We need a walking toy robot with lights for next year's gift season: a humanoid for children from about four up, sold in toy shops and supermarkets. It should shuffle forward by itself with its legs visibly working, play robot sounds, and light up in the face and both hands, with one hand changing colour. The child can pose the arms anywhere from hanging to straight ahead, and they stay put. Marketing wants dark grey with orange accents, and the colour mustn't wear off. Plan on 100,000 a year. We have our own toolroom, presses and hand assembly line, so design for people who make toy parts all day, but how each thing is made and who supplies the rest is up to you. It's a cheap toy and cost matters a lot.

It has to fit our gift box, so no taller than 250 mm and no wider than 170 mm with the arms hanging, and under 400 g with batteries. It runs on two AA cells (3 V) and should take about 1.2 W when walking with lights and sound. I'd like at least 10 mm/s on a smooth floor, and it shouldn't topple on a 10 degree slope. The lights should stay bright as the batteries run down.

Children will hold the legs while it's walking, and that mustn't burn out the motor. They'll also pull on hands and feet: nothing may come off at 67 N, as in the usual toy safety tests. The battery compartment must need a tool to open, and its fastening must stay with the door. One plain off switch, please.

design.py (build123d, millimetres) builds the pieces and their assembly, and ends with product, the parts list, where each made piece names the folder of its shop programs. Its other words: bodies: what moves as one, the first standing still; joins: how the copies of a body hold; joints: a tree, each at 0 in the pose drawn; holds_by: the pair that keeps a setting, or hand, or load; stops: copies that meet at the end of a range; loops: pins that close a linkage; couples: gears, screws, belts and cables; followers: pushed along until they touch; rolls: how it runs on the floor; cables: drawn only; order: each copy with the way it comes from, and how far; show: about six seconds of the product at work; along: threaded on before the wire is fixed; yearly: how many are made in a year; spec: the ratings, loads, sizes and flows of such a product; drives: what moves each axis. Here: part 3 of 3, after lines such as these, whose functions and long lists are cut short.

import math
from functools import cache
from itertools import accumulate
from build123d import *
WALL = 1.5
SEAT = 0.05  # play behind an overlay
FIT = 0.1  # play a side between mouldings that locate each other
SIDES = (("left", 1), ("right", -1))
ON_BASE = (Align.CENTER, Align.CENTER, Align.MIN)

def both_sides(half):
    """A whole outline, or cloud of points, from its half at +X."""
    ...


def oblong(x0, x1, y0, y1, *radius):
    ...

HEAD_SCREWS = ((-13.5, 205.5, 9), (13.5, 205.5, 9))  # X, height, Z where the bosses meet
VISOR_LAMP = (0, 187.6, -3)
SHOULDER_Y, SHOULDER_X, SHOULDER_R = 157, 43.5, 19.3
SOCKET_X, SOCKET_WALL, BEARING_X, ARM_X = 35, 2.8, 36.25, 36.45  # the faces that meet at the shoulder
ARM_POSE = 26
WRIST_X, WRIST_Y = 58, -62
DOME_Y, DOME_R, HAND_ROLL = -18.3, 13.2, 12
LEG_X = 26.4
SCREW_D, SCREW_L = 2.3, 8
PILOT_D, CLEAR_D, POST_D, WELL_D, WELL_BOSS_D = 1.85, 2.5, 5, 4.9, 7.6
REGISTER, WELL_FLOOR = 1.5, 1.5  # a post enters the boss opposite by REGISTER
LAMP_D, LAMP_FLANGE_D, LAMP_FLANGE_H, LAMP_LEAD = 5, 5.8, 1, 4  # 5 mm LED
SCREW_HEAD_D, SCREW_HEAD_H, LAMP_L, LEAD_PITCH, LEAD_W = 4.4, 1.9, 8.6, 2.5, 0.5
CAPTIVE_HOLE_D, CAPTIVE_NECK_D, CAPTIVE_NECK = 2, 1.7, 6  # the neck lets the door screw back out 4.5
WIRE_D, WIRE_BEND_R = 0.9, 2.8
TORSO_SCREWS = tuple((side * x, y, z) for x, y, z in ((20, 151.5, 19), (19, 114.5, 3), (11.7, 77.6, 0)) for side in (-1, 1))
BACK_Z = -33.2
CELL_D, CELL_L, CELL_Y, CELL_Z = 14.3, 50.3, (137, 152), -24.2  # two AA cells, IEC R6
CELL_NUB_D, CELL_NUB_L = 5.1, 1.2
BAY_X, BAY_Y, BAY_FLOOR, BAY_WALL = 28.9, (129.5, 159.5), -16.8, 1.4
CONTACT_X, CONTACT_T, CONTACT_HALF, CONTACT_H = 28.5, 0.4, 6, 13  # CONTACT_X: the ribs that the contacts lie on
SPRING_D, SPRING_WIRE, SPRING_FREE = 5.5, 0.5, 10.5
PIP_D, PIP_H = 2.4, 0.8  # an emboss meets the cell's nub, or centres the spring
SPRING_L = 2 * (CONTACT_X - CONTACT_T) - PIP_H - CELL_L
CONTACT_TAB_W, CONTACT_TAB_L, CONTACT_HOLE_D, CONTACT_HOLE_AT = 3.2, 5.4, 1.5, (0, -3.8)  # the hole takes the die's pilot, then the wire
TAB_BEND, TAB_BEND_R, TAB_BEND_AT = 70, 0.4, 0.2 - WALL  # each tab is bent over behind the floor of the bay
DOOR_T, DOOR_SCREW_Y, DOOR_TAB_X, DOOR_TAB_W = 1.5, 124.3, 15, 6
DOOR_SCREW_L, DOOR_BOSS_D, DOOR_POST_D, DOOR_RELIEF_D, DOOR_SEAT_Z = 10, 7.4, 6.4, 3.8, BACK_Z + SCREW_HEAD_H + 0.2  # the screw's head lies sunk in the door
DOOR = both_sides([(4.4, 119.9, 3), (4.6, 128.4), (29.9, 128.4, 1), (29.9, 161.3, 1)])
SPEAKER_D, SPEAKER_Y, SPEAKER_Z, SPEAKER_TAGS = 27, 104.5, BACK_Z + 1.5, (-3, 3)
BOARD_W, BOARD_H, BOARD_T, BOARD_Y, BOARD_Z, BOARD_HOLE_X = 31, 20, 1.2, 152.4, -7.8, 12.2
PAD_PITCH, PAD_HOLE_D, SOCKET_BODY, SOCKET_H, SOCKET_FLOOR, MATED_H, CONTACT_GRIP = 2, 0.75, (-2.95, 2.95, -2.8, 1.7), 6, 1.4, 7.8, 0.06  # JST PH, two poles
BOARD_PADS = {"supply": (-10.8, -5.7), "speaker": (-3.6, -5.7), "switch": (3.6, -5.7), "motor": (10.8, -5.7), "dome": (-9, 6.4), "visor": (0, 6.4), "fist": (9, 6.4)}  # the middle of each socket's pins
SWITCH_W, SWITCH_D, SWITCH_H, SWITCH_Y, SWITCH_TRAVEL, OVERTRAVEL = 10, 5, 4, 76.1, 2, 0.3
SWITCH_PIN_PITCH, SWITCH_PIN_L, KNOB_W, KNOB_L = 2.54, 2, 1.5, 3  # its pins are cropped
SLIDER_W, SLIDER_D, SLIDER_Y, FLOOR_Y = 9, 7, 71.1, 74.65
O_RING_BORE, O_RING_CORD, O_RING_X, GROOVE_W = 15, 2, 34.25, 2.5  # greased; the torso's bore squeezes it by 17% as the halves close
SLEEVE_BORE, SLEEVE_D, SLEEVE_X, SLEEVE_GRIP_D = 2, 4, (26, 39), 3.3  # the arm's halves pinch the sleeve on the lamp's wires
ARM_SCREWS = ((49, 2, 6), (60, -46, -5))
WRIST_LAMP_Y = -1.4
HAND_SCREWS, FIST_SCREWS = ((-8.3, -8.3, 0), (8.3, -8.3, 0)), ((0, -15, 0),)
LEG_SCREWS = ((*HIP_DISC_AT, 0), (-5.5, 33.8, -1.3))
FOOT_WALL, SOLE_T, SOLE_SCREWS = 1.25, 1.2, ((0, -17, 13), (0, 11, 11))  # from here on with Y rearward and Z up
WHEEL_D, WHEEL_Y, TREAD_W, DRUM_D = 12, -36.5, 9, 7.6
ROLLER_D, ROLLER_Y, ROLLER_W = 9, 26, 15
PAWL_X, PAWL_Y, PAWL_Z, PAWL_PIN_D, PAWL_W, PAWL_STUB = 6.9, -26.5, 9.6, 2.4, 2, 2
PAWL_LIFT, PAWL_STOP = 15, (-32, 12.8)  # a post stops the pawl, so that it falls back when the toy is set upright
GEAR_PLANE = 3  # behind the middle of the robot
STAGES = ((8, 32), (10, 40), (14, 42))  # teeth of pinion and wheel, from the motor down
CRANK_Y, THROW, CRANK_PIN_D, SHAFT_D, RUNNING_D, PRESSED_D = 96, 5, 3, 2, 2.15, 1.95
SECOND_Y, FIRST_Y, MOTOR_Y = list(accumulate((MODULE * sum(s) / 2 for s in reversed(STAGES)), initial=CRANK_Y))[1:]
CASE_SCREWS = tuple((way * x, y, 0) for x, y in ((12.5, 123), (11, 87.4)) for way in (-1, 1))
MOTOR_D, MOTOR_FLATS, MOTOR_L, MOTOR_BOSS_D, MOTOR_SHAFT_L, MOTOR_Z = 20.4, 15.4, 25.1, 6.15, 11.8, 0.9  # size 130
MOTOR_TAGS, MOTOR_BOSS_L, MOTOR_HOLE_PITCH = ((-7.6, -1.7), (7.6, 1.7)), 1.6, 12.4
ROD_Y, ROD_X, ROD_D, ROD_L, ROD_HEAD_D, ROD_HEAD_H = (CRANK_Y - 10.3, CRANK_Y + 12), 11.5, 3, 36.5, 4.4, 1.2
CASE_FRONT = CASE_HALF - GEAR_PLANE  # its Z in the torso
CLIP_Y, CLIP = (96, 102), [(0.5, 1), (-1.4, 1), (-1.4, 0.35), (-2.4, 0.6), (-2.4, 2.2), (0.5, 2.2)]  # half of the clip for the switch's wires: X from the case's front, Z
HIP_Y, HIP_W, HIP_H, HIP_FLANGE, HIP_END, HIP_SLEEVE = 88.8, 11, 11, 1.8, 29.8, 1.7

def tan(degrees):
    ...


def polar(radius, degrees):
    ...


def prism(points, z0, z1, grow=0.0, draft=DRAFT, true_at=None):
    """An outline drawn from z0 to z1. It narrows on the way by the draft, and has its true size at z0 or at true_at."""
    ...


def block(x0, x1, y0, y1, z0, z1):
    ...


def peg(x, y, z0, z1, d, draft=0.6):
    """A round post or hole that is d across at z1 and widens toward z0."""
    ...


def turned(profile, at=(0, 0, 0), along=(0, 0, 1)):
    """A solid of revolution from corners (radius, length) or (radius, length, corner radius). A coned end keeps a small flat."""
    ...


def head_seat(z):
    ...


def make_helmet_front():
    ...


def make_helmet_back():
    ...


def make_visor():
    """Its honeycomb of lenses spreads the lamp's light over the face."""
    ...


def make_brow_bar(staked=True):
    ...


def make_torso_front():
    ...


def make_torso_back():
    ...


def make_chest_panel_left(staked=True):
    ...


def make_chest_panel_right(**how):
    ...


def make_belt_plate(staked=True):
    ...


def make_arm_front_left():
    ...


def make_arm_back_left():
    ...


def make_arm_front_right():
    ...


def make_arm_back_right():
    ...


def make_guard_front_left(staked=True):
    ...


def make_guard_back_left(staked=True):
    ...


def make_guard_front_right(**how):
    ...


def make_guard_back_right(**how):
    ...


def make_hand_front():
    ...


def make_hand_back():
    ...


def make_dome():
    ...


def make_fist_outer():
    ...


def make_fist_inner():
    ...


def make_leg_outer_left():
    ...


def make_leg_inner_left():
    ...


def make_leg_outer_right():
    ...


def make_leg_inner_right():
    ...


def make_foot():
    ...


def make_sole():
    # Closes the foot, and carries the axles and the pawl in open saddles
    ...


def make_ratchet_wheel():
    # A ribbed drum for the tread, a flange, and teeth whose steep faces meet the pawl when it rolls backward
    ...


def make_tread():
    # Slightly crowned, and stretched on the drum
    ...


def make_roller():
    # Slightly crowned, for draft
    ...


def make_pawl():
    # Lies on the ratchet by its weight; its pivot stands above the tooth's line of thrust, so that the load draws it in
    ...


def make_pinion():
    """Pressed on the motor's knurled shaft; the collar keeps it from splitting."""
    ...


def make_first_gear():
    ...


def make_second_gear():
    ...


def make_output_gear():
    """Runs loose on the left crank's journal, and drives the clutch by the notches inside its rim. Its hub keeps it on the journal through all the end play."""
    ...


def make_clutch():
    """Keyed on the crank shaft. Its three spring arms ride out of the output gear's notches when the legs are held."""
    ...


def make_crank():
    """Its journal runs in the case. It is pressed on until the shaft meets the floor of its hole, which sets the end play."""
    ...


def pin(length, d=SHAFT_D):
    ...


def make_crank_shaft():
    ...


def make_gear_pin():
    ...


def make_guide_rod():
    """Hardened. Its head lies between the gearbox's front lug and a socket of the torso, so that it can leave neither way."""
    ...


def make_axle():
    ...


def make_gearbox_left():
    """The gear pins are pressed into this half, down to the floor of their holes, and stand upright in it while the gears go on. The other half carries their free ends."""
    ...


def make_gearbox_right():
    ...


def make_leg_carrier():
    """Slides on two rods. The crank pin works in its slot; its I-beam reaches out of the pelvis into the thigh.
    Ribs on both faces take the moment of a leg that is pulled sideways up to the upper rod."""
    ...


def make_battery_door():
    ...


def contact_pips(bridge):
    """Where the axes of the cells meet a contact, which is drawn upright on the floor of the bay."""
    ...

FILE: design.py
def contact_blank(bridge):
    half = contact_pips(bridge)[-1][0] + CONTACT_HALF - 0.2
    return both_sides([(CONTACT_TAB_W / 2, -CONTACT_TAB_L, 1), (CONTACT_TAB_W / 2, 0, 0.3), (half, 0, 0.6), (half, CONTACT_H + 1.4, 1)])


def contact(bridge, bent):
    with BuildPart() as plate:
        add(prism(contact_blank(bridge), 0, CONTACT_T, draft=0))
        with Locations(CONTACT_HOLE_AT):
            Hole(CONTACT_HOLE_D / 2)
        for z, mode in ((CONTACT_T, Mode.ADD), (0, Mode.SUBTRACT)):
            with Locations(*((x, y, z) for x, y in contact_pips(bridge))):
                Cone(PIP_D / 2 + PIP_H, PIP_D / 2, PIP_H, align=ON_BASE, mode=mode)
        if bent:
            fold, arc = Axis((0, TAB_BEND_AT, CONTACT_T + TAB_BEND_R), (-1, 0, 0)), math.radians(TAB_BEND) * (TAB_BEND_R + CONTACT_T / 2)
            tip = plate.part.moved(Pos(0, arc, 0)) & block(-CONTACT_TAB_W, CONTACT_TAB_W, TAB_BEND_AT, -CONTACT_TAB_L, -1, 1)
            add(block(-CONTACT_TAB_W, CONTACT_TAB_W, TAB_BEND_AT, -CONTACT_TAB_L - 1, -1, 1), mode=Mode.SUBTRACT)
            revolve(plate.faces().sort_by(Axis.Y)[0], fold, TAB_BEND)
            add(tip.rotate(fold, TAB_BEND))
    return plate.part


def make_end_contact(bent=True):
    return contact(False, bent)


def make_bridge_contact(bent=True):
    return contact(True, bent)


def make_contact_spring():
    with BuildPart() as spring:
        with BuildSketch():
            Circle(SPRING_D / 2)
            Circle(SPRING_D / 2 - SPRING_WIRE, mode=Mode.SUBTRACT)
        extrude(amount=SPRING_L)
    return spring.part


def make_switch_slider():
    flange, top = FLOOR_Y - SLIDER_Y, SWITCH_Y - 0.15 - SLIDER_Y
    with BuildPart() as slider:
        add(prism(oblong(-SLIDER_W / 2, SLIDER_W / 2, -SLIDER_D / 2, SLIDER_D / 2, 0.6), flange, 0, draft=1))
        with BuildSketch(Plane.XY.offset(flange)):
            RectangleRounded(SLIDER_W + 2 * SWITCH_TRAVEL, SLIDER_D + 2.4, 0.6)
        extrude(amount=top - flange)
        add([prism(oblong(x - w / 2, x + w / 2, -deep, deep), top + 0.5, WALL + 0.2, draft=0.6, true_at=top - 2) for x, w, deep in ((-2.6, 1.2, 2.1), (0, KNOB_W + 2 * FIT, 1), (2.6, 1.2, 2.1))], mode=Mode.SUBTRACT)
        with BuildSketch(), GridLocations(2.6, 0, 3, 1):
            Rectangle(1.1, SLIDER_D)
        extrude(amount=0.4, mode=Mode.SUBTRACT)
    return slider.part


def pad_spots(name):
    x, y = BOARD_PADS[name]
    return [(x + way * PAD_PITCH / 2, y) for way in (-1, 1)]


def make_sound_board():
    with BuildPart() as board:
        with BuildSketch():
            RectangleRounded(BOARD_W, BOARD_H, 1)
            with GridLocations(2 * BOARD_HOLE_X, 0, 2, 1):
                Circle(CLEAR_D / 2, mode=Mode.SUBTRACT)
            with Locations(*(spot for name in BOARD_PADS for spot in pad_spots(name))):
                Circle(PAD_HOLE_D / 2, mode=Mode.SUBTRACT)
        extrude(amount=BOARD_T)
    return board.part


# ---------------------------------------------------------------- bought pieces


def make_screw(length=SCREW_L, neck=0):
    with BuildPart() as screw:
        Cylinder(SCREW_HEAD_D / 2, SCREW_HEAD_H, align=ON_BASE)
        chamfer(screw.edges().sort_by(Axis.Z)[-1], 0.75)
        with Locations((0, 0, SCREW_HEAD_H)), PolarLocations(0, 2, angular_range=180):
            Box(SCREW_HEAD_D / 2, 0.5, 2, mode=Mode.SUBTRACT)
        shank = [(CAPTIVE_NECK_D / 2, 0), (CAPTIVE_NECK_D / 2, -neck), (SCREW_D / 2, -neck)] if neck else [(SCREW_D / 2, 0)]
        end, point = (CAPTIVE_NECK_D / 2, 0.5) if neck else (0.25, 0.8 * SCREW_D)
        with BuildSketch(Plane.XZ):
            Polygon((0, 0), (0, -length), (end, -length), (SCREW_D / 2, point - length), *shank[::-1], align=None)
        revolve(axis=Axis.Z)
    return screw.part


def make_door_screw():
    """Its thread cuts through the hole in the door, in which its neck then turns freely, so that it stays in the door."""
    return make_screw(DOOR_SCREW_L, CAPTIVE_NECK)


def make_motor():
    with BuildPart() as can:
        with BuildSketch():
            Circle(MOTOR_D / 2)
            Rectangle(MOTOR_D, MOTOR_FLATS, mode=Mode.INTERSECT)
        extrude(amount=MOTOR_L)
        with BuildSketch(), GridLocations(MOTOR_HOLE_PITCH, 0, 2, 1):
            Circle(1)
        extrude(amount=1.5, mode=Mode.SUBTRACT)
        add(peg(0, 0, -MOTOR_BOSS_L, MOTOR_L + 2.1, MOTOR_BOSS_D, 0))
        add([block(x - 0.15, x + 0.15, y - 0.8, y + 0.8, MOTOR_L, MOTOR_L + 3) for x, y in MOTOR_TAGS])
        add(peg(0, 0, -2, MOTOR_L + 0.1, SHAFT_D + 0.06, 0), mode=Mode.SUBTRACT)
    return can.part


def make_motor_shaft():
    return pin(MOTOR_SHAFT_L + MOTOR_L)


def make_speaker():
    r = SPEAKER_D / 2
    with BuildPart() as speaker:
        add(turned([(0, 0.8), (r - 1.5, 0.8), (r - 1.5, 0), (r, 0), (r, 2.2), (r - 2, 2.2), (7, 3.4), (6.5, 5), (0, 5)]))
        add([block(x - 0.9, x + 0.9, 8, 10.5, 2, 3.6) for x in SPEAKER_TAGS])
    return speaker.part


def make_switch():
    with BuildPart() as switch:
        Box(SWITCH_W, SWITCH_D, SWITCH_H, align=ON_BASE)
        with Locations((0, 0, SWITCH_H)), GridLocations(SWITCH_PIN_PITCH, 0, 3, 1):
            Box(0.5, 0.4, SWITCH_PIN_L, align=ON_BASE)
        Box(KNOB_W + SWITCH_TRAVEL, KNOB_W + FIT, 3, mode=Mode.SUBTRACT)
    return switch.part


def make_switch_knob():
    with BuildPart() as knob:
        with BuildSketch(Plane.XY.offset(-KNOB_L)):
            Rectangle(KNOB_W, KNOB_W)
        extrude(amount=KNOB_L + KNOB_W - SEAT)
    return knob.part


def plug_outline(grow=0.0):
    """The plug's shank, with the key that lets it in one way round."""
    x0, x1, y0, y1 = SOCKET_BODY
    return [(x + math.copysign(grow, x), y + grow * way) for x, y, way in both_sides([(1, y0 - 0.1, -1), (1, y0 + 0.6, -1), (x1 - 0.6, y0 + 0.6, -1), (x1 - 0.6, y1 - 0.6, 1)])]


def make_socket():
    with BuildPart() as socket:
        add(block(*SOCKET_BODY, 0, SOCKET_H))
        add(prism(plug_outline(SEAT), SOCKET_FLOOR, SOCKET_H, draft=0), mode=Mode.SUBTRACT)
        with BuildSketch(Plane.XY.offset(-3.4)), GridLocations(PAD_PITCH, 0, 2, 1):
            Rectangle(LEAD_W, LEAD_W)
        extrude(amount=3.4 + SOCKET_H - 1)
    return socket.part


def make_plug():
    with BuildPart() as plug:
        add([prism(plug_outline(), SOCKET_FLOOR, SOCKET_H + 0.2, draft=0), block(*SOCKET_BODY, SOCKET_H + 0.2, MATED_H)])
        with BuildSketch(), GridLocations(PAD_PITCH, 0, 2, 1):
            Rectangle(LEAD_W - CONTACT_GRIP, LEAD_W - CONTACT_GRIP)
        extrude(amount=SOCKET_H - 0.5, mode=Mode.SUBTRACT)
    return plug.part


def make_lamp():
    with BuildPart() as lamp:
        Cylinder(LAMP_D / 2, LAMP_L, align=ON_BASE)
        fillet(lamp.edges().sort_by(Axis.Z)[-1], LAMP_D / 2 - 0.15)
        Cylinder(LAMP_FLANGE_D / 2, LAMP_FLANGE_H, align=ON_BASE)
        with BuildSketch(), GridLocations(LEAD_PITCH, 0, 2, 1):
            Rectangle(LEAD_W, LEAD_W)
        extrude(amount=-LAMP_LEAD)
    return lamp.part


def make_cell():
    """IEC R6, with its minus end at Z = 0."""
    with BuildPart() as cell:
        Cylinder(CELL_D / 2, CELL_L - CELL_NUB_L, align=ON_BASE)
        chamfer(cell.edges().filter_by(GeomType.CIRCLE), 0.4)
        Cylinder(CELL_NUB_D / 2, CELL_L, align=ON_BASE)
    return cell.part


def make_wire_sleeve():
    with BuildPart() as sleeve:
        Cylinder(SLEEVE_D / 2, SLEEVE_X[1] - SLEEVE_X[0])
        Hole(SLEEVE_BORE / 2)
    return sleeve.part


def make_friction_ring():
    with BuildPart() as ring:
        Torus((O_RING_BORE + O_RING_CORD) / 2, O_RING_CORD / 2)
    return ring.part


# ---------------------------------------------------------------- where the pieces stand

FRONT, SIDE, OVER = Location(Plane.XZ), Location(Plane.YZ), Rot(180, 0, 0)
ARM = FRONT * Pos(0, SHOULDER_Y, 0) * Rot(-ARM_POSE, 0, 0)
WRIST = {side: ARM * Pos(side * WRIST_X, WRIST_Y, 0) for side in (1, -1)}
FIST_AT = WRIST[1] * Rot(0, 90, 0)
LEG = {1: Pos(LEG_X, 0, 0) * SIDE, -1: Pos(-LEG_X, 0, 0) * Rot(0, 0, 180) * SIDE}
GEARS = Pos(0, GEAR_PLANE, 0) * SIDE
OTHER_SIDE = Rot(0, 180, 0)
BOARD = FRONT * Pos(0, BOARD_Y, BOARD_Z)


def seated(frame, screws, side=1):
    return [frame * Pos(side * x, y, head_seat(z)) * OVER for x, y, z in screws]


SCREWS = {
    "head": seated(FRONT, HEAD_SCREWS), "torso": seated(FRONT, TORSO_SCREWS), "gearbox": seated(GEARS, CASE_SCREWS),
    **{f"{name} arm": seated(ARM, ARM_SCREWS, side) for name, side in SIDES},
    **{f"{name} leg": seated(LEG[side], LEG_SCREWS, side) for name, side in SIDES},
    **{f"{name} hip": [LEG[side] * Pos(side * GEAR_PLANE, HIP_Y, HIP_END - LEG_X + WELL_FLOOR)] for name, side in SIDES},
    **{f"{name} sole": seated(Pos(side * LEG_X, 0, 0), SOLE_SCREWS) for name, side in SIDES},
    "board": [BOARD * Pos(x, 0, BOARD_T) for x in (-BOARD_HOLE_X, BOARD_HOLE_X)],
    "left hand": seated(FIST_AT, FIST_SCREWS), "right hand": seated(WRIST[-1], HAND_SCREWS),
}

if __name__ == "__main__":
    screw, lamp, cell, spring, ring = make_screw(), make_lamp(), make_cell(), make_contact_spring(), make_friction_ring()
    foot, sole, wheel, tread, roller, pawl, axle = make_foot(), make_sole(), make_ratchet_wheel(), make_tread(), make_roller(), make_pawl(), make_axle()
    crank, carrier, rod, gear_pin, end_contact = make_crank(), make_leg_carrier(), make_guide_rod(), make_gear_pin(), make_end_contact()
    sleeve, socket, plug, feet, cell_face = make_wire_sleeve(), make_socket(), make_plug(), (LEG_X, -LEG_X), CONTACT_X - CONTACT_T
    assembly = Compound(children=[
        FRONT * make_torso_front(),  # Torso front-1
        FRONT * make_torso_back(),  # Torso back-1
        FRONT * make_chest_panel_left(),  # Chest panel left-1
        FRONT * make_chest_panel_right(),  # Chest panel right-1
        FRONT * make_belt_plate(),  # Belt plate-1
        FRONT * make_helmet_front(),  # Helmet front-1
        FRONT * make_helmet_back(),  # Helmet back-1
        FRONT * make_visor(),  # Visor-1
        FRONT * make_brow_bar(),  # Brow bar-1
        FRONT * Pos(VISOR_LAMP) * lamp,  # Blue lamp-1
        ARM * make_arm_front_left(),  # Arm front left-1
        ARM * make_arm_back_left(),  # Arm back left-1
        ARM * make_guard_front_left(),  # Guard front left-1
        ARM * make_guard_back_left(),  # Guard back left-1
        FIST_AT * make_fist_outer(),  # Fist outer-1
        FIST_AT * make_fist_inner(),  # Fist inner-1
        WRIST[1] * Pos(0, WRIST_LAMP_Y, 0) * Rot(90, 0, 0) * lamp,  # Blue lamp-2
        ARM * make_arm_front_right(),  # Arm front right-1
        ARM * make_arm_back_right(),  # Arm back right-1
        ARM * make_guard_front_right(),  # Guard front right-1
        ARM * make_guard_back_right(),  # Guard back right-1
        WRIST[-1] * make_hand_front(),  # Hand front-1
        WRIST[-1] * make_hand_back(),  # Hand back-1
        WRIST[-1] * Pos(0, DOME_Y, 0) * Rot(-90, 0, 0) * make_dome(),  # Dome-1
        WRIST[-1] * Pos(0, WRIST_LAMP_Y, 0) * Rot(90, 0, 0) * lamp,  # Colour lamp-1
        *[Pos(side * O_RING_X, 0, SHOULDER_Y) * SIDE * ring for side in (1, -1)],  # Friction ring
        *[Pos(side * sum(SLEEVE_X) / 2, 0, SHOULDER_Y) * SIDE * sleeve for side in (1, -1)],  # Wire sleeve
        LEG[1] * make_leg_outer_left(),  # Leg outer left-1
        LEG[1] * make_leg_inner_left(),  # Leg inner left-1
        LEG[-1] * make_leg_outer_right(),  # Leg outer right-1
        LEG[-1] * make_leg_inner_right(),  # Leg inner right-1
        *[Pos(x, 0, 0) * foot for x in feet],  # Foot
        *[Pos(x, 0, 0) * sole for x in feet],  # Sole
        *[Pos(x, WHEEL_Y, WHEEL_D / 2) * SIDE * wheel for x in feet],  # Ratchet wheel
        *[Pos(x, WHEEL_Y, WHEEL_D / 2) * SIDE * tread for x in feet],  # Tread
        *[Pos(x, ROLLER_Y, ROLLER_D / 2) * SIDE * roller for x in feet],  # Roller
        *[Pos(x + PAWL_X, PAWL_Y, PAWL_Z) * SIDE * pawl for x in feet],  # Pawl
        *[Pos(x, y, d / 2) * SIDE * axle for x in feet for y, d in ((WHEEL_Y, WHEEL_D), (ROLLER_Y, ROLLER_D))],  # Axle
        GEARS * make_gearbox_left(),  # Gearbox left-1
        GEARS * make_gearbox_right(),  # Gearbox right-1
        GEARS * Pos(0, MOTOR_Y, MOTOR_Z) * make_motor(),  # Motor-1
        GEARS * Pos(0, MOTOR_Y, MOTOR_Z + (MOTOR_L - MOTOR_SHAFT_L) / 2) * make_motor_shaft(),  # Motor shaft-1
        GEARS * Pos(0, MOTOR_Y) * make_pinion(),  # Pinion-1
        GEARS * Pos(0, FIRST_Y) * make_first_gear(),  # First gear-1
        GEARS * Pos(0, SECOND_Y) * make_second_gear(),  # Second gear-1
        GEARS * Pos(0, CRANK_Y) * make_output_gear(),  # Output gear-1
        GEARS * Pos(0, CRANK_Y) * make_clutch(),  # Clutch-1
        GEARS * Pos(0, CRANK_Y) * make_crank_shaft(),  # Crank shaft-1
        *[GEARS * Pos(0, y) * gear_pin for y in (FIRST_Y, SECOND_Y)],  # Gear pin
        *[GEARS * Pos(0, CRANK_Y) * turn * crank for turn in (Location(), OVER)],  # Crank
        *[GEARS * turn * carrier for turn in (Location(), OTHER_SIDE)],  # Leg carrier
        *[FRONT * Pos(x, y, CASE_FRONT) * rod for x in (ROD_X, -ROD_X) for y in ROD_Y],  # Guide rod
        FRONT * make_battery_door(),  # Battery door-1
        FRONT * Pos(0, DOOR_SCREW_Y, DOOR_SEAT_Z) * OVER * make_door_screw(),  # Door screw-1
        *[Location(Plane((-CONTACT_X, -BAY_FLOOR, z), x_dir=(0, 0, -1), z_dir=(1, 0, 0))) * end_contact for z in CELL_Y],  # End contact
        Location(Plane((CONTACT_X, -BAY_FLOOR, sum(CELL_Y) / 2), x_dir=(0, 0, 1), z_dir=(-1, 0, 0))) * make_bridge_contact(),  # Bridge contact-1
        *[Pos(side * cell_face, -CELL_Z, z) * Rot(0, -side * 90, 0) * spring for side, z in zip((1, -1), CELL_Y)],  # Contact spring
        *[Pos(side * (cell_face - SPRING_L), -CELL_Z, z) * Rot(0, -side * 90, 0) * cell for side, z in zip((1, -1), CELL_Y)],  # Cell
        BOARD * make_sound_board(),  # Sound board-1
        *[BOARD * Pos(x, y, BOARD_T) * socket for x, y in BOARD_PADS.values()],  # Socket
        *[BOARD * Pos(x, y, BOARD_T) * plug for x, y in BOARD_PADS.values()],  # Plug
        FRONT * Pos(0, SPEAKER_Y, SPEAKER_Z) * make_speaker(),  # Speaker-1
        Pos(0, 0, SWITCH_Y) * make_switch(),  # Switch-1
        Pos(-SWITCH_TRAVEL / 2, 0, SWITCH_Y) * make_switch_knob(),  # Switch knob-1
        Pos(-SWITCH_TRAVEL / 2, 0, SLIDER_Y) * make_switch_slider(),  # Switch slider-1
        *[place * screw for places in SCREWS.values() for place in places],  # Screw
    ])


def screws(*groups):
    owners = [group for group, places in SCREWS.items() for _ in places]
    return [f"Screw-{n}" for n, owner in enumerate(owners, 1) if owner in groups]


def made(material, finish, *names, **more):
    return {name: {"folder": name.lower().replace(" ", "_"), "material": material, "finish": finish, **more} for name in names}


def put(copies, way=None, travel=40, **more):
    return {"put": [copies] if isinstance(copies, str) else copies, **({"from": list(way), "travel": travel} if way else {}), **more}


def hinge(name, on, at, **more):
    return {"name": name, "type": "hinge", "on": on, "moves": name, "at": list(at), "axis": [1, 0, 0], **more}


def wire(colour, *runs):
    """A 28 AWG wire along runs of (body, frame, corners), bent round each corner."""
    corners = [(part, (frame * Pos(p)).position) for part, frame, spots in runs for p in spots]
    ways = [(b - a).normalized() for (_, a), (_, b) in zip(corners, corners[1:])]
    points = [(*corners[0], ways[0])]
    for (part, at), before, after in zip(corners[1:], ways, ways[1:]):
        reach = max(WIRE_BEND_R * tan(before.get_angle(after) / 2), 0.6)
        points += [(part, at - before * reach, before), (part, at + after * reach, after)]
    points.append((*corners[-1], ways[-1]))
    return {"d": WIRE_D, "finish": f"{colour} plastic", "through": [[part, [round(v, 2) for v in at], [round(v, 3) for v in way]] for part, at, way in points]}


def off_pad(name, k, z):
    """A wire leaves its plug on the board squarely, up to its first bend."""
    x, y = pad_spots(name)[k]
    return [(x, BOARD_Y + y, level) for level in (BOARD_Z + BOARD_T + MATED_H, z)]


def arm_wire(name, side, lamp, k):
    """A loop of slack in the chest, then along the shoulder's axis and down the arm."""
    shift = side * (2 * k - 1) * 0.48
    trunk = [*off_pad(lamp, k, 9 - 2.5 * shift), (side * (17 - shift), SHOULDER_Y + 2, 9 - 2.5 * shift), (side * (20 - shift), SHOULDER_Y, -shift), (side * 28, SHOULDER_Y, -shift)]
    arm = [(side * x, y, z - shift) for x, y, z in ((36, 0, 0), (43, 0, 0), (44.5, -13, -1), (48, -25, -5), (51.5, -36, -6), (53.3, -46, -4))]
    lead = [(side * WRIST_X + (k - 0.5) * LEAD_PITCH, WRIST_Y + WRIST_LAMP_Y + LAMP_LEAD + rise, 0) for rise in (3, 0)]
    return wire(("black", "red")[k], ("torso", FRONT, trunk), (f"{name} arm", ARM, arm + lead))

def torso_wire(colour, *points):
    return wire(colour, ("torso", FRONT, points))


UP, DOWN, LEFT, RIGHT, FORE, AFT = (0, 0, 1), (0, 0, -1), (1, 0, 0), (-1, 0, 0), (0, -1, 0), (0, 1, 0)
ARM_FORE, ARM_AFT = ((0, *polar(way, 180 - ARM_POSE)) for way in (1, -1))
GREY, ORANGE, BLUE = "#48484a plastic", "#f08a24 plastic", "#1e9fd8 clear plastic"
MOTOR = "DC motor size 130, 3 V, 0.12 A, 2900 rpm, 0.59 mNm, knurled shaft, CCW seen from the shaft end"  # with the red wire on its plus tag; the clutch slips in time only this way round
SWITCH = "slide switch SPDT 10 x 5 x 4, 3 A"
SOCKETS, PLUGS = ([f"{name}-{n}" for n in range(1, len(BOARD_PADS) + 1)] for name in ("Socket", "Plug"))
TAB_EYE = (2.4 - CONTACT_X, BAY_FLOOR + 2.5)  # X and Z of the hole in a bent tab
PIN_TIP, IN_CLIP, PAST_CASE = SWITCH_Y + SWITCH_H + SWITCH_PIN_L - 0.1, CASE_FRONT + 0.7, CASE_FRONT + WIRE_BEND_R
TAG_X = MOTOR_Z + MOTOR_L + 2.6


def arm_steps(name, side, n):
    lamp, inward = "Blue lamp-2" if side > 0 else "Colour lamp-1", (-side, 0, 0)
    fist = [put("Fist inner-1", RIGHT), put("Fist outer-1", LEFT), put(screws("left hand"), RIGHT, 20)]
    hand = fist if side > 0 else [put("Hand back-1", ARM_AFT), put("Dome-1", ARM_FORE), put("Hand front-1", ARM_FORE), put(screws("right hand"), ARM_AFT, 25)]
    return [{"group": f"{name} arm back", "steps": [put(f"Arm back {name}-1"), put(f"Guard back {name}-1", ARM_AFT)]},
            {"group": f"{name} arm", "steps": [put(f"Arm front {name}-1"), put(f"Guard front {name}-1", ARM_FORE), put([lamp, f"Wire sleeve-{n}"], ARM_AFT), put(f"@{name} arm back", ARM_AFT, 50),
                                               put(screws(f"{name} arm"), ARM_AFT), put(f"Friction ring-{n}", inward, 12), *hand]}]


def leg_steps(name, side, n):
    inward = (-side, 0, 0)
    return [{"group": f"{name} wheel", "steps": [put(f"Ratchet wheel-{n}"), put(f"Tread-{n}", RIGHT, 15), put(f"Axle-{2 * n - 1}", RIGHT, 22)]},
            {"group": f"{name} roller", "steps": [put(f"Roller-{n}"), put(f"Axle-{2 * n}", RIGHT, 22)]},
            {"group": f"{name} foot", "steps": [put(f"Sole-{n}"), put(f"@{name} wheel", UP, 15), put(f"@{name} roller", UP, 15), put(f"Pawl-{n}", UP, 15), put(f"Foot-{n}", UP, 20), put(screws(f"{name} sole"), DOWN, 15)]},
            {"group": f"{name} leg", "steps": [put(f"Leg outer {name}-1"), put(f"@{name} foot", inward), put(f"Leg inner {name}-1", inward), put(screws(f"{name} leg"), inward, 25)]}]


product = {
    "name": "Walking toy robot with lights",
    "yearly": 100000,
    "pieces": {
        **made("ABS", GREY, "Torso front", "Torso back", "Helmet front", "Helmet back", "Hand front", "Hand back", "Foot", "Sole", "Battery door",
               *(f"{piece} {name}" for piece in ("Arm front", "Arm back", "Leg outer", "Leg inner") for name, _ in SIDES), "Switch slider"),
        **made("ABS", ORANGE, "Brow bar", "Belt plate", *(f"{piece} {name}" for piece in ("Chest panel", "Guard front", "Guard back") for name, _ in SIDES), set=True),
        **made("PC", BLUE, "Visor", "Fist outer", "Fist inner"),
        **made("PC", "clear", "Dome"),
        **made("ABS", "black plastic", "Gearbox left", "Gearbox right"),
        **made("acetal (POM)", "white plastic", "Pinion", "Second gear", "Clutch"),
        **made("PA6", "#e8e0c8 plastic", "First gear", "Output gear", "Crank", "Pawl"),
        **made("acetal (POM)", "black plastic", "Leg carrier", "Ratchet wheel", "Roller"),
        **made("TPE", "black rubber", "Tread"),
        **made("cold-heading steel C10C", "nickel", "Crank shaft", "Gear pin", "Axle"),
        **made("bolt steel 23MnB4", "nickel", "Guide rod"),
        **made("brass C260", "nickel", "End contact", "Bridge contact", set=True),
        **made("spring steel", "nickel", "Contact spring"),
        **made("FR4", "green", "Sound board"),
        "Motor": {"bought": MOTOR, "finish": "zinc steel", "grams": 23.1},
        "Motor shaft": {"bought": MOTOR, "finish": "steel", "grams": 0.9},
        "Switch": {"bought": SWITCH, "finish": "nickel", "grams": 0.4},
        "Switch knob": {"bought": SWITCH, "finish": "black plastic", "grams": 0.1},
        "Speaker": {"bought": "speaker 27 mm, 8 ohm, 0.25 W", "finish": "zinc steel", "grams": 5},
        "Blue lamp": {"bought": "LED 5 mm blue, diffused, 100 degrees, 20 mA", "finish": BLUE, "material": "epoxy", "grams": 0.3},
        "Colour lamp": {"bought": "LED 5 mm RGB self-flashing, 20 mA", "finish": "clear", "material": "epoxy", "grams": 0.3},
        "Socket": {"bought": "JST PH socket B2B-PH-K-S, 2 A", "finish": "white plastic", "material": "PA6", "grams": 0.13},
        "Plug": {"bought": "JST PH plug PHR-2 with crimped contacts, 2 A", "finish": "white plastic", "material": "PA6", "grams": 0.1},
        "Cell": {"bought": "CELL AA", "grams": 23},
        "Friction ring": {"bought": f"ORING {O_RING_BORE}x{O_RING_CORD}"},
        "Wire sleeve": {"bought": f"silicone sleeving {SLEEVE_BORE} x {SLEEVE_D}", "finish": "black rubber", "material": "silicone", "grams": 0.14},
        "Screw": {"bought": f"TAPPING {SCREW_D}x{SCREW_L}"},
        "Door screw": {"bought": f"captive pan-head tapping screw {SCREW_D} x {DOOR_SCREW_L}", "finish": "zinc steel", "material": "steel", "grams": 0.4,
                       "threads": [{"male": True, "d": SCREW_D, "pitch": -1, "from": [0, 0, -CAPTIVE_NECK], "to": [0, 0, -DOOR_SCREW_L]}]},
    },
    "bodies": {
        "torso": ["Torso front-1"],
        "crank": ["Crank shaft-1", "Clutch-1", "Output gear-1", "Crank-1", "Crank-2"],  # the clutch is drawn engaged
        "second gear": ["Second gear-1"], "first gear": ["First gear-1"], "motor": ["Motor shaft-1", "Pinion-1"],
        "switch": ["Switch knob-1", "Switch slider-1"],
        **{f"{name} arm": [*(f"{piece} {name}-1" for piece in ("Arm front", "Arm back", "Guard front", "Guard back")), f"Friction ring-{n}", f"Wire sleeve-{n}", *hand, *screws(f"{name} arm", f"{name} hand")]
           for n, name, hand in ((1, "left", ("Fist outer-1", "Fist inner-1", "Blue lamp-2")), (2, "right", ("Hand front-1", "Hand back-1", "Dome-1", "Colour lamp-1")))},
        **{f"{name} leg": [f"Leg carrier-{n}", f"Leg outer {name}-1", f"Leg inner {name}-1", f"Foot-{n}", f"Sole-{n}", f"Axle-{2 * n - 1}", f"Axle-{2 * n}", *screws(f"{name} leg", f"{name} hip", f"{name} sole")]
           for n, (name, _) in enumerate(SIDES, 1)},
        **{f"{name} {part}": [f"{piece}-{n}" for piece in pieces] for n, (name, _) in enumerate(SIDES, 1) for part, pieces in (("wheel", ("Ratchet wheel", "Tread")), ("roller", ("Roller",)), ("pawl", ("Pawl",)))},
    },
    "joins": [
        ["Brow bar-1", "Helmet front-1", "stake"], ["Visor-1", "Helmet front-1", "glue"], ["Blue lamp-1", "Helmet back-1", "glue"],
        *([f"{piece}-1", "Torso front-1", "stake"] for piece in ("Chest panel left", "Chest panel right", "Belt plate")),
        *([f"Guard {half} {name}-1", f"Arm {half} {name}-1", "stake"] for half in ("front", "back") for name, _ in SIDES),
        ["Speaker-1", "Torso back-1", "glue"],
        ["Pinion-1", "Motor shaft-1", "press"], *([piece, "Crank shaft-1", "press"] for piece in ("Crank-1", "Crank-2")),
        *([f"Gear pin-{n}", "Gearbox left-1", "press"] for n in (1, 2)),
        *([f"Wire sleeve-{n}", f"Arm front {name}-1", "clamp"] for n, (name, _) in enumerate(SIDES, 1)),
        *([socket, "Sound board-1", "solder"] for socket in SOCKETS), *([plug, socket, "press"] for plug, socket in zip(PLUGS, SOCKETS)),
        *([f"Tread-{n}", f"Ratchet wheel-{n}", "press"] for n in (1, 2)),
        ["Contact spring-1", "Bridge contact-1", "solder"], ["Contact spring-2", "End contact-2", "solder"],
    ],
    "joints": [
        hinge("crank", "torso", (0, GEAR_PLANE, CRANK_Y)), hinge("second gear", "torso", (0, GEAR_PLANE, SECOND_Y)),
        hinge("first gear", "torso", (0, GEAR_PLANE, FIRST_Y)), hinge("motor", "torso", (0, GEAR_PLANE, MOTOR_Y)),
        *({"name": f"{name} leg", "type": "slide", "on": "torso", "moves": f"{name} leg", "at": [side * ROD_X, GEAR_PLANE, ROD_Y[0]], "axis": FORE, "range": [-THROW, THROW]} for name, side in SIDES),
        *(hinge(f"{name} wheel", f"{name} leg", (side * LEG_X, WHEEL_Y, WHEEL_D / 2)) for name, side in SIDES),
        *(hinge(f"{name} roller", f"{name} leg", (side * LEG_X, ROLLER_Y, ROLLER_D / 2)) for name, side in SIDES),
        *(hinge(f"{name} pawl", f"{name} leg", (side * LEG_X + PAWL_X, PAWL_Y, PAWL_Z), range=[-PAWL_LIFT, 1]) for name, side in SIDES),
        *(hinge(f"{name} arm", "torso", (side * SOCKET_X, 0, SHOULDER_Y), axis=RIGHT, range=[-ARM_POSE, 90 - ARM_POSE], holds_by=[f"Friction ring-{n}", "Torso front-1"]) for n, (name, side) in enumerate(SIDES, 1)),
        {"name": "switch", "type": "slide", "on": "torso", "moves": "switch", "at": [0, 0, SWITCH_Y], "axis": LEFT, "range": [0, SWITCH_TRAVEL], "holds_by": ["Switch knob-1", "Switch-1"]},
    ],
    "stops": [
        *({"joint": f"{name} arm", "at": at - ARM_POSE, "between": [f"Arm {lug} {name}-1", f"Torso {half}-1"]} for name, _ in SIDES
          for at, lug, half in ((0, "front", "front"), (0, "back", "back"), (90, "front", "back"), (90, "back", "front"))),
        *({"joint": "switch", "at": at, "between": ["Switch knob-1", "Switch-1"]} for at in (0, SWITCH_TRAVEL)),
        *({"joint": f"{name} pawl", "at": -PAWL_LIFT, "between": [f"Pawl-{n}", f"Foot-{n}"]} for n, (name, _) in enumerate(SIDES, 1)),
    ],
    "loops": [{"between": [f"{name} leg", "crank"], "type": "slot", "at": [side * ROD_X, GEAR_PLANE, CRANK_Y + side * THROW], "axis": LEFT, "along": UP} for name, side in SIDES],
    "couples": [{"follows": follower, "drive": driver, "ratio": -wheel / pinion, "between": pair} for (pinion, wheel), follower, driver, pair in zip(
        STAGES[::-1], ("second gear", "first gear", "motor"), ("crank", "second gear", "first gear"),
        (["Second gear-1", "Output gear-1"], ["First gear-1", "Second gear-1"], ["Pinion-1", "First gear-1"]))],
    # A pawl follows its teeth only forward; it locks its wheel against rolling back
    "followers": [{"joint": f"{name} pawl", "between": [f"Pawl-{n}", f"Ratchet wheel-{n}"], "toward": 1} for n, (name, _) in enumerate(SIDES, 1)],
    "rolls": {"along": FORE, "wheels": [[f"{name} {part}", f"{piece}-{n}"] for n, (name, _) in enumerate(SIDES, 1) for part, piece in (("wheel", "Tread"), ("roller", "Roller"))]},
    "drives": [{"joint": "crank", "by": ["Motor-1", "Motor shaft-1"], "rated": 0.02, "peak": 0.06, "speed": 360}],  # 48:1 at 70%; the peak is where the clutch slips
    # 3 V rail: two AA cells, 0.4 A walking and 0.65 A with the legs held and the clutch slipping, through the 3 A slide switch (the only stop) and a resettable fuse of 0.75 A against shorts.
    # It feeds the voice chip, the motor (MOSFET Q1, red and black pair) and the speaker (Q2, white pair).
    # 3.6 V rail: a step-up converter on the board, 55 mA, steady as long as the cells last. Each lamp has a resistor on it, and a pair through the neck or a shoulder; Q3 flashes the two blue ones.
    # Every pair ends in a keyed 2 A plug. The switch's pair lies in a clip on the gearbox, clear of the cranks and carriers.
    "cables": [
        torso_wire("red", *off_pad("supply", 0, 6.5), (-21, 138, 6.5), (TAB_EYE[0], CELL_Y[0], -3), (TAB_EYE[0], CELL_Y[0], TAB_EYE[1])),
        torso_wire("black", *off_pad("supply", 1, 8.5), (-20, 144, 8.5), (TAB_EYE[0], 143.5, -6), (TAB_EYE[0], CELL_Y[1], -11.8), (TAB_EYE[0], CELL_Y[1], TAB_EYE[1])),
        *(torso_wire("red", *off_pad("switch", k, PAST_CASE), *((k - 0.5, y, IN_CLIP) for y in (CLIP_Y[1] + 8, CLIP_Y[0] - 2)), (k * SWITCH_PIN_PITCH, 88, PAST_CASE),
                     (k * SWITCH_PIN_PITCH, PIN_TIP, PAST_CASE), (k * SWITCH_PIN_PITCH, PIN_TIP, 0.2)) for k in (0, 1)),
        *(torso_wire(colour, *off_pad("motor", k, 6.5 - 2.3 * k), (20, 143.6, 6.5 - 2.3 * k), (TAG_X, 143.2, 4.6 - 9 * k), (TAG_X, 137.5, -GEAR_PLANE - x), (TAG_X, MOTOR_Y + y + 0.8, -GEAR_PLANE - x))
          for k, (colour, (x, y)) in enumerate(zip(("red", "black"), MOTOR_TAGS))),
        *(torso_wire("white", *off_pad("speaker", k, 4.2), (-15 + 2.5 * k, 141 - k, 4.2), (-14 + 2 * k, 120 + k, -22), (x - 1, SPEAKER_Y + 9.3, -23.5 + k), (x, SPEAKER_Y + 9.3, SPEAKER_Z + 3.6))
          for k, x in enumerate(SPEAKER_TAGS)),
        *(torso_wire(colour, *off_pad("visor", k, 4.2), (way * PAD_PITCH / 2, 172, 4.2), (way * 0.6, 179, -13), (way * 0.6, VISOR_LAMP[1], -13), (way * LEAD_PITCH / 2, VISOR_LAMP[1], VISOR_LAMP[2] - LAMP_LEAD))
          for k, (colour, way) in enumerate((("black", -1), ("red", 1)))),
        *(arm_wire(name, side, lamp, k) for (name, side), lamp in zip(SIDES, ("fist", "dome")) for k in (0, 1)),
    ],
    "order": [
        {"group": "helmet back", "steps": [put("Helmet back-1"), put("Blue lamp-1", FORE, 15)]},
        {"group": "head", "steps": [put("Helmet front-1"), put("Brow bar-1", FORE, 20), put("Visor-1", AFT), put("@helmet back", AFT), put(screws("head"), AFT)]},
        *(step for n, (name, side) in enumerate(SIDES, 1) for step in arm_steps(name, side, n) + leg_steps(name, side, n)),
        {"group": "motor", "steps": [put(["Motor-1", "Motor shaft-1"]), put("Pinion-1", RIGHT, 15)]},
        {"group": "crank shaft", "steps": [put("Crank shaft-1"), put("Crank-1", LEFT, 15)]},
        {"group": "gearbox", "steps": [
            put("Gearbox left-1"), put("@motor", RIGHT), put(["Gear pin-1", "Gear pin-2"], RIGHT, 25), put("@crank shaft", LEFT, 40),
            *(put(f"{piece}-1", RIGHT, 25) for piece in ("Output gear", "Clutch", "Second gear", "First gear")),
            put("Gearbox right-1", RIGHT, 20), put(screws("gearbox"), RIGHT, 25), put("Crank-2", RIGHT, 20), put("Leg carrier-1", LEFT, 25), put("Leg carrier-2", RIGHT, 20),
            put([f"Guide rod-{n}" for n in range(1, 5)], FORE, 45)]},
        {"group": "switch", "steps": [put(["Switch-1", "Switch knob-1"]), put("Switch slider-1", DOWN, 10)]},
        {"group": "plus end", "steps": [put("Bridge contact-1"), put("Contact spring-1", RIGHT, 10)]},
        {"group": "minus end", "steps": [put("End contact-2"), put("Contact spring-2", LEFT, 10)]},
        {"group": "board", "steps": [put("Sound board-1"), put(SOCKETS, FORE, 10)]},
        {"group": "front", "steps": [put("Torso front-1"), put(["Chest panel left-1", "Chest panel right-1", "Belt plate-1"], FORE)]},
        # Lamps, motor, switch and speaker come with their pair of wires and their plug. The contacts go in bare, and their pair is soldered to the bent tabs before the board goes in.
        # All is laid in the back half and plugged in there; the front half is only a cover.
        put("Torso back-1"), put("End contact-1", AFT, 25), put("@minus end", AFT, 25), put("@plus end", AFT, 25), put("Speaker-1", FORE, 60), put("@board", FORE, 40), put(screws("board"), FORE, 40),
        put("@gearbox", FORE, 50), put("@switch", FORE, 30), put("@head", FORE, 60), put("@left arm", FORE, 80), put("@right arm", FORE, 80), put(PLUGS, FORE, 40), put("@front", FORE, 70), put(screws("torso"), AFT, 65),
        *(step for name, side in SIDES for step in (put(f"@{name} leg", (side, 0, 0), 75), put(screws(f"{name} hip"), (side, 0, 0), 20))),
        put(["Cell-1", "Cell-2"], AFT, 25),
        put("Battery door-1", AFT, 20, turn={"at": [0, -BACK_Z, DOOR[3][1]], "axis": LEFT, "angle": 50}), put("Door screw-1", AFT, 15),
    ],
    "show": [
        {"move": {"switch": SWITCH_TRAVEL}, "seconds": 0.3}, {"light": True, "seconds": 0.3},
        {"move": {"crank": 720, "roll": 8 * THROW}, "seconds": 2, "steady": True},
        {"move": {"left arm": 60, "right arm": 45}, "seconds": 1},
        {"move": {"crank": 1440, "roll": 16 * THROW}, "seconds": 2, "steady": True},
        {"move": {"left arm": 0, "right arm": 0}, "seconds": 0.8},
    ],
    "spec": {"size": [None, None, 220], "grams": 296, "volts": 3, "watts": 1.2},
}
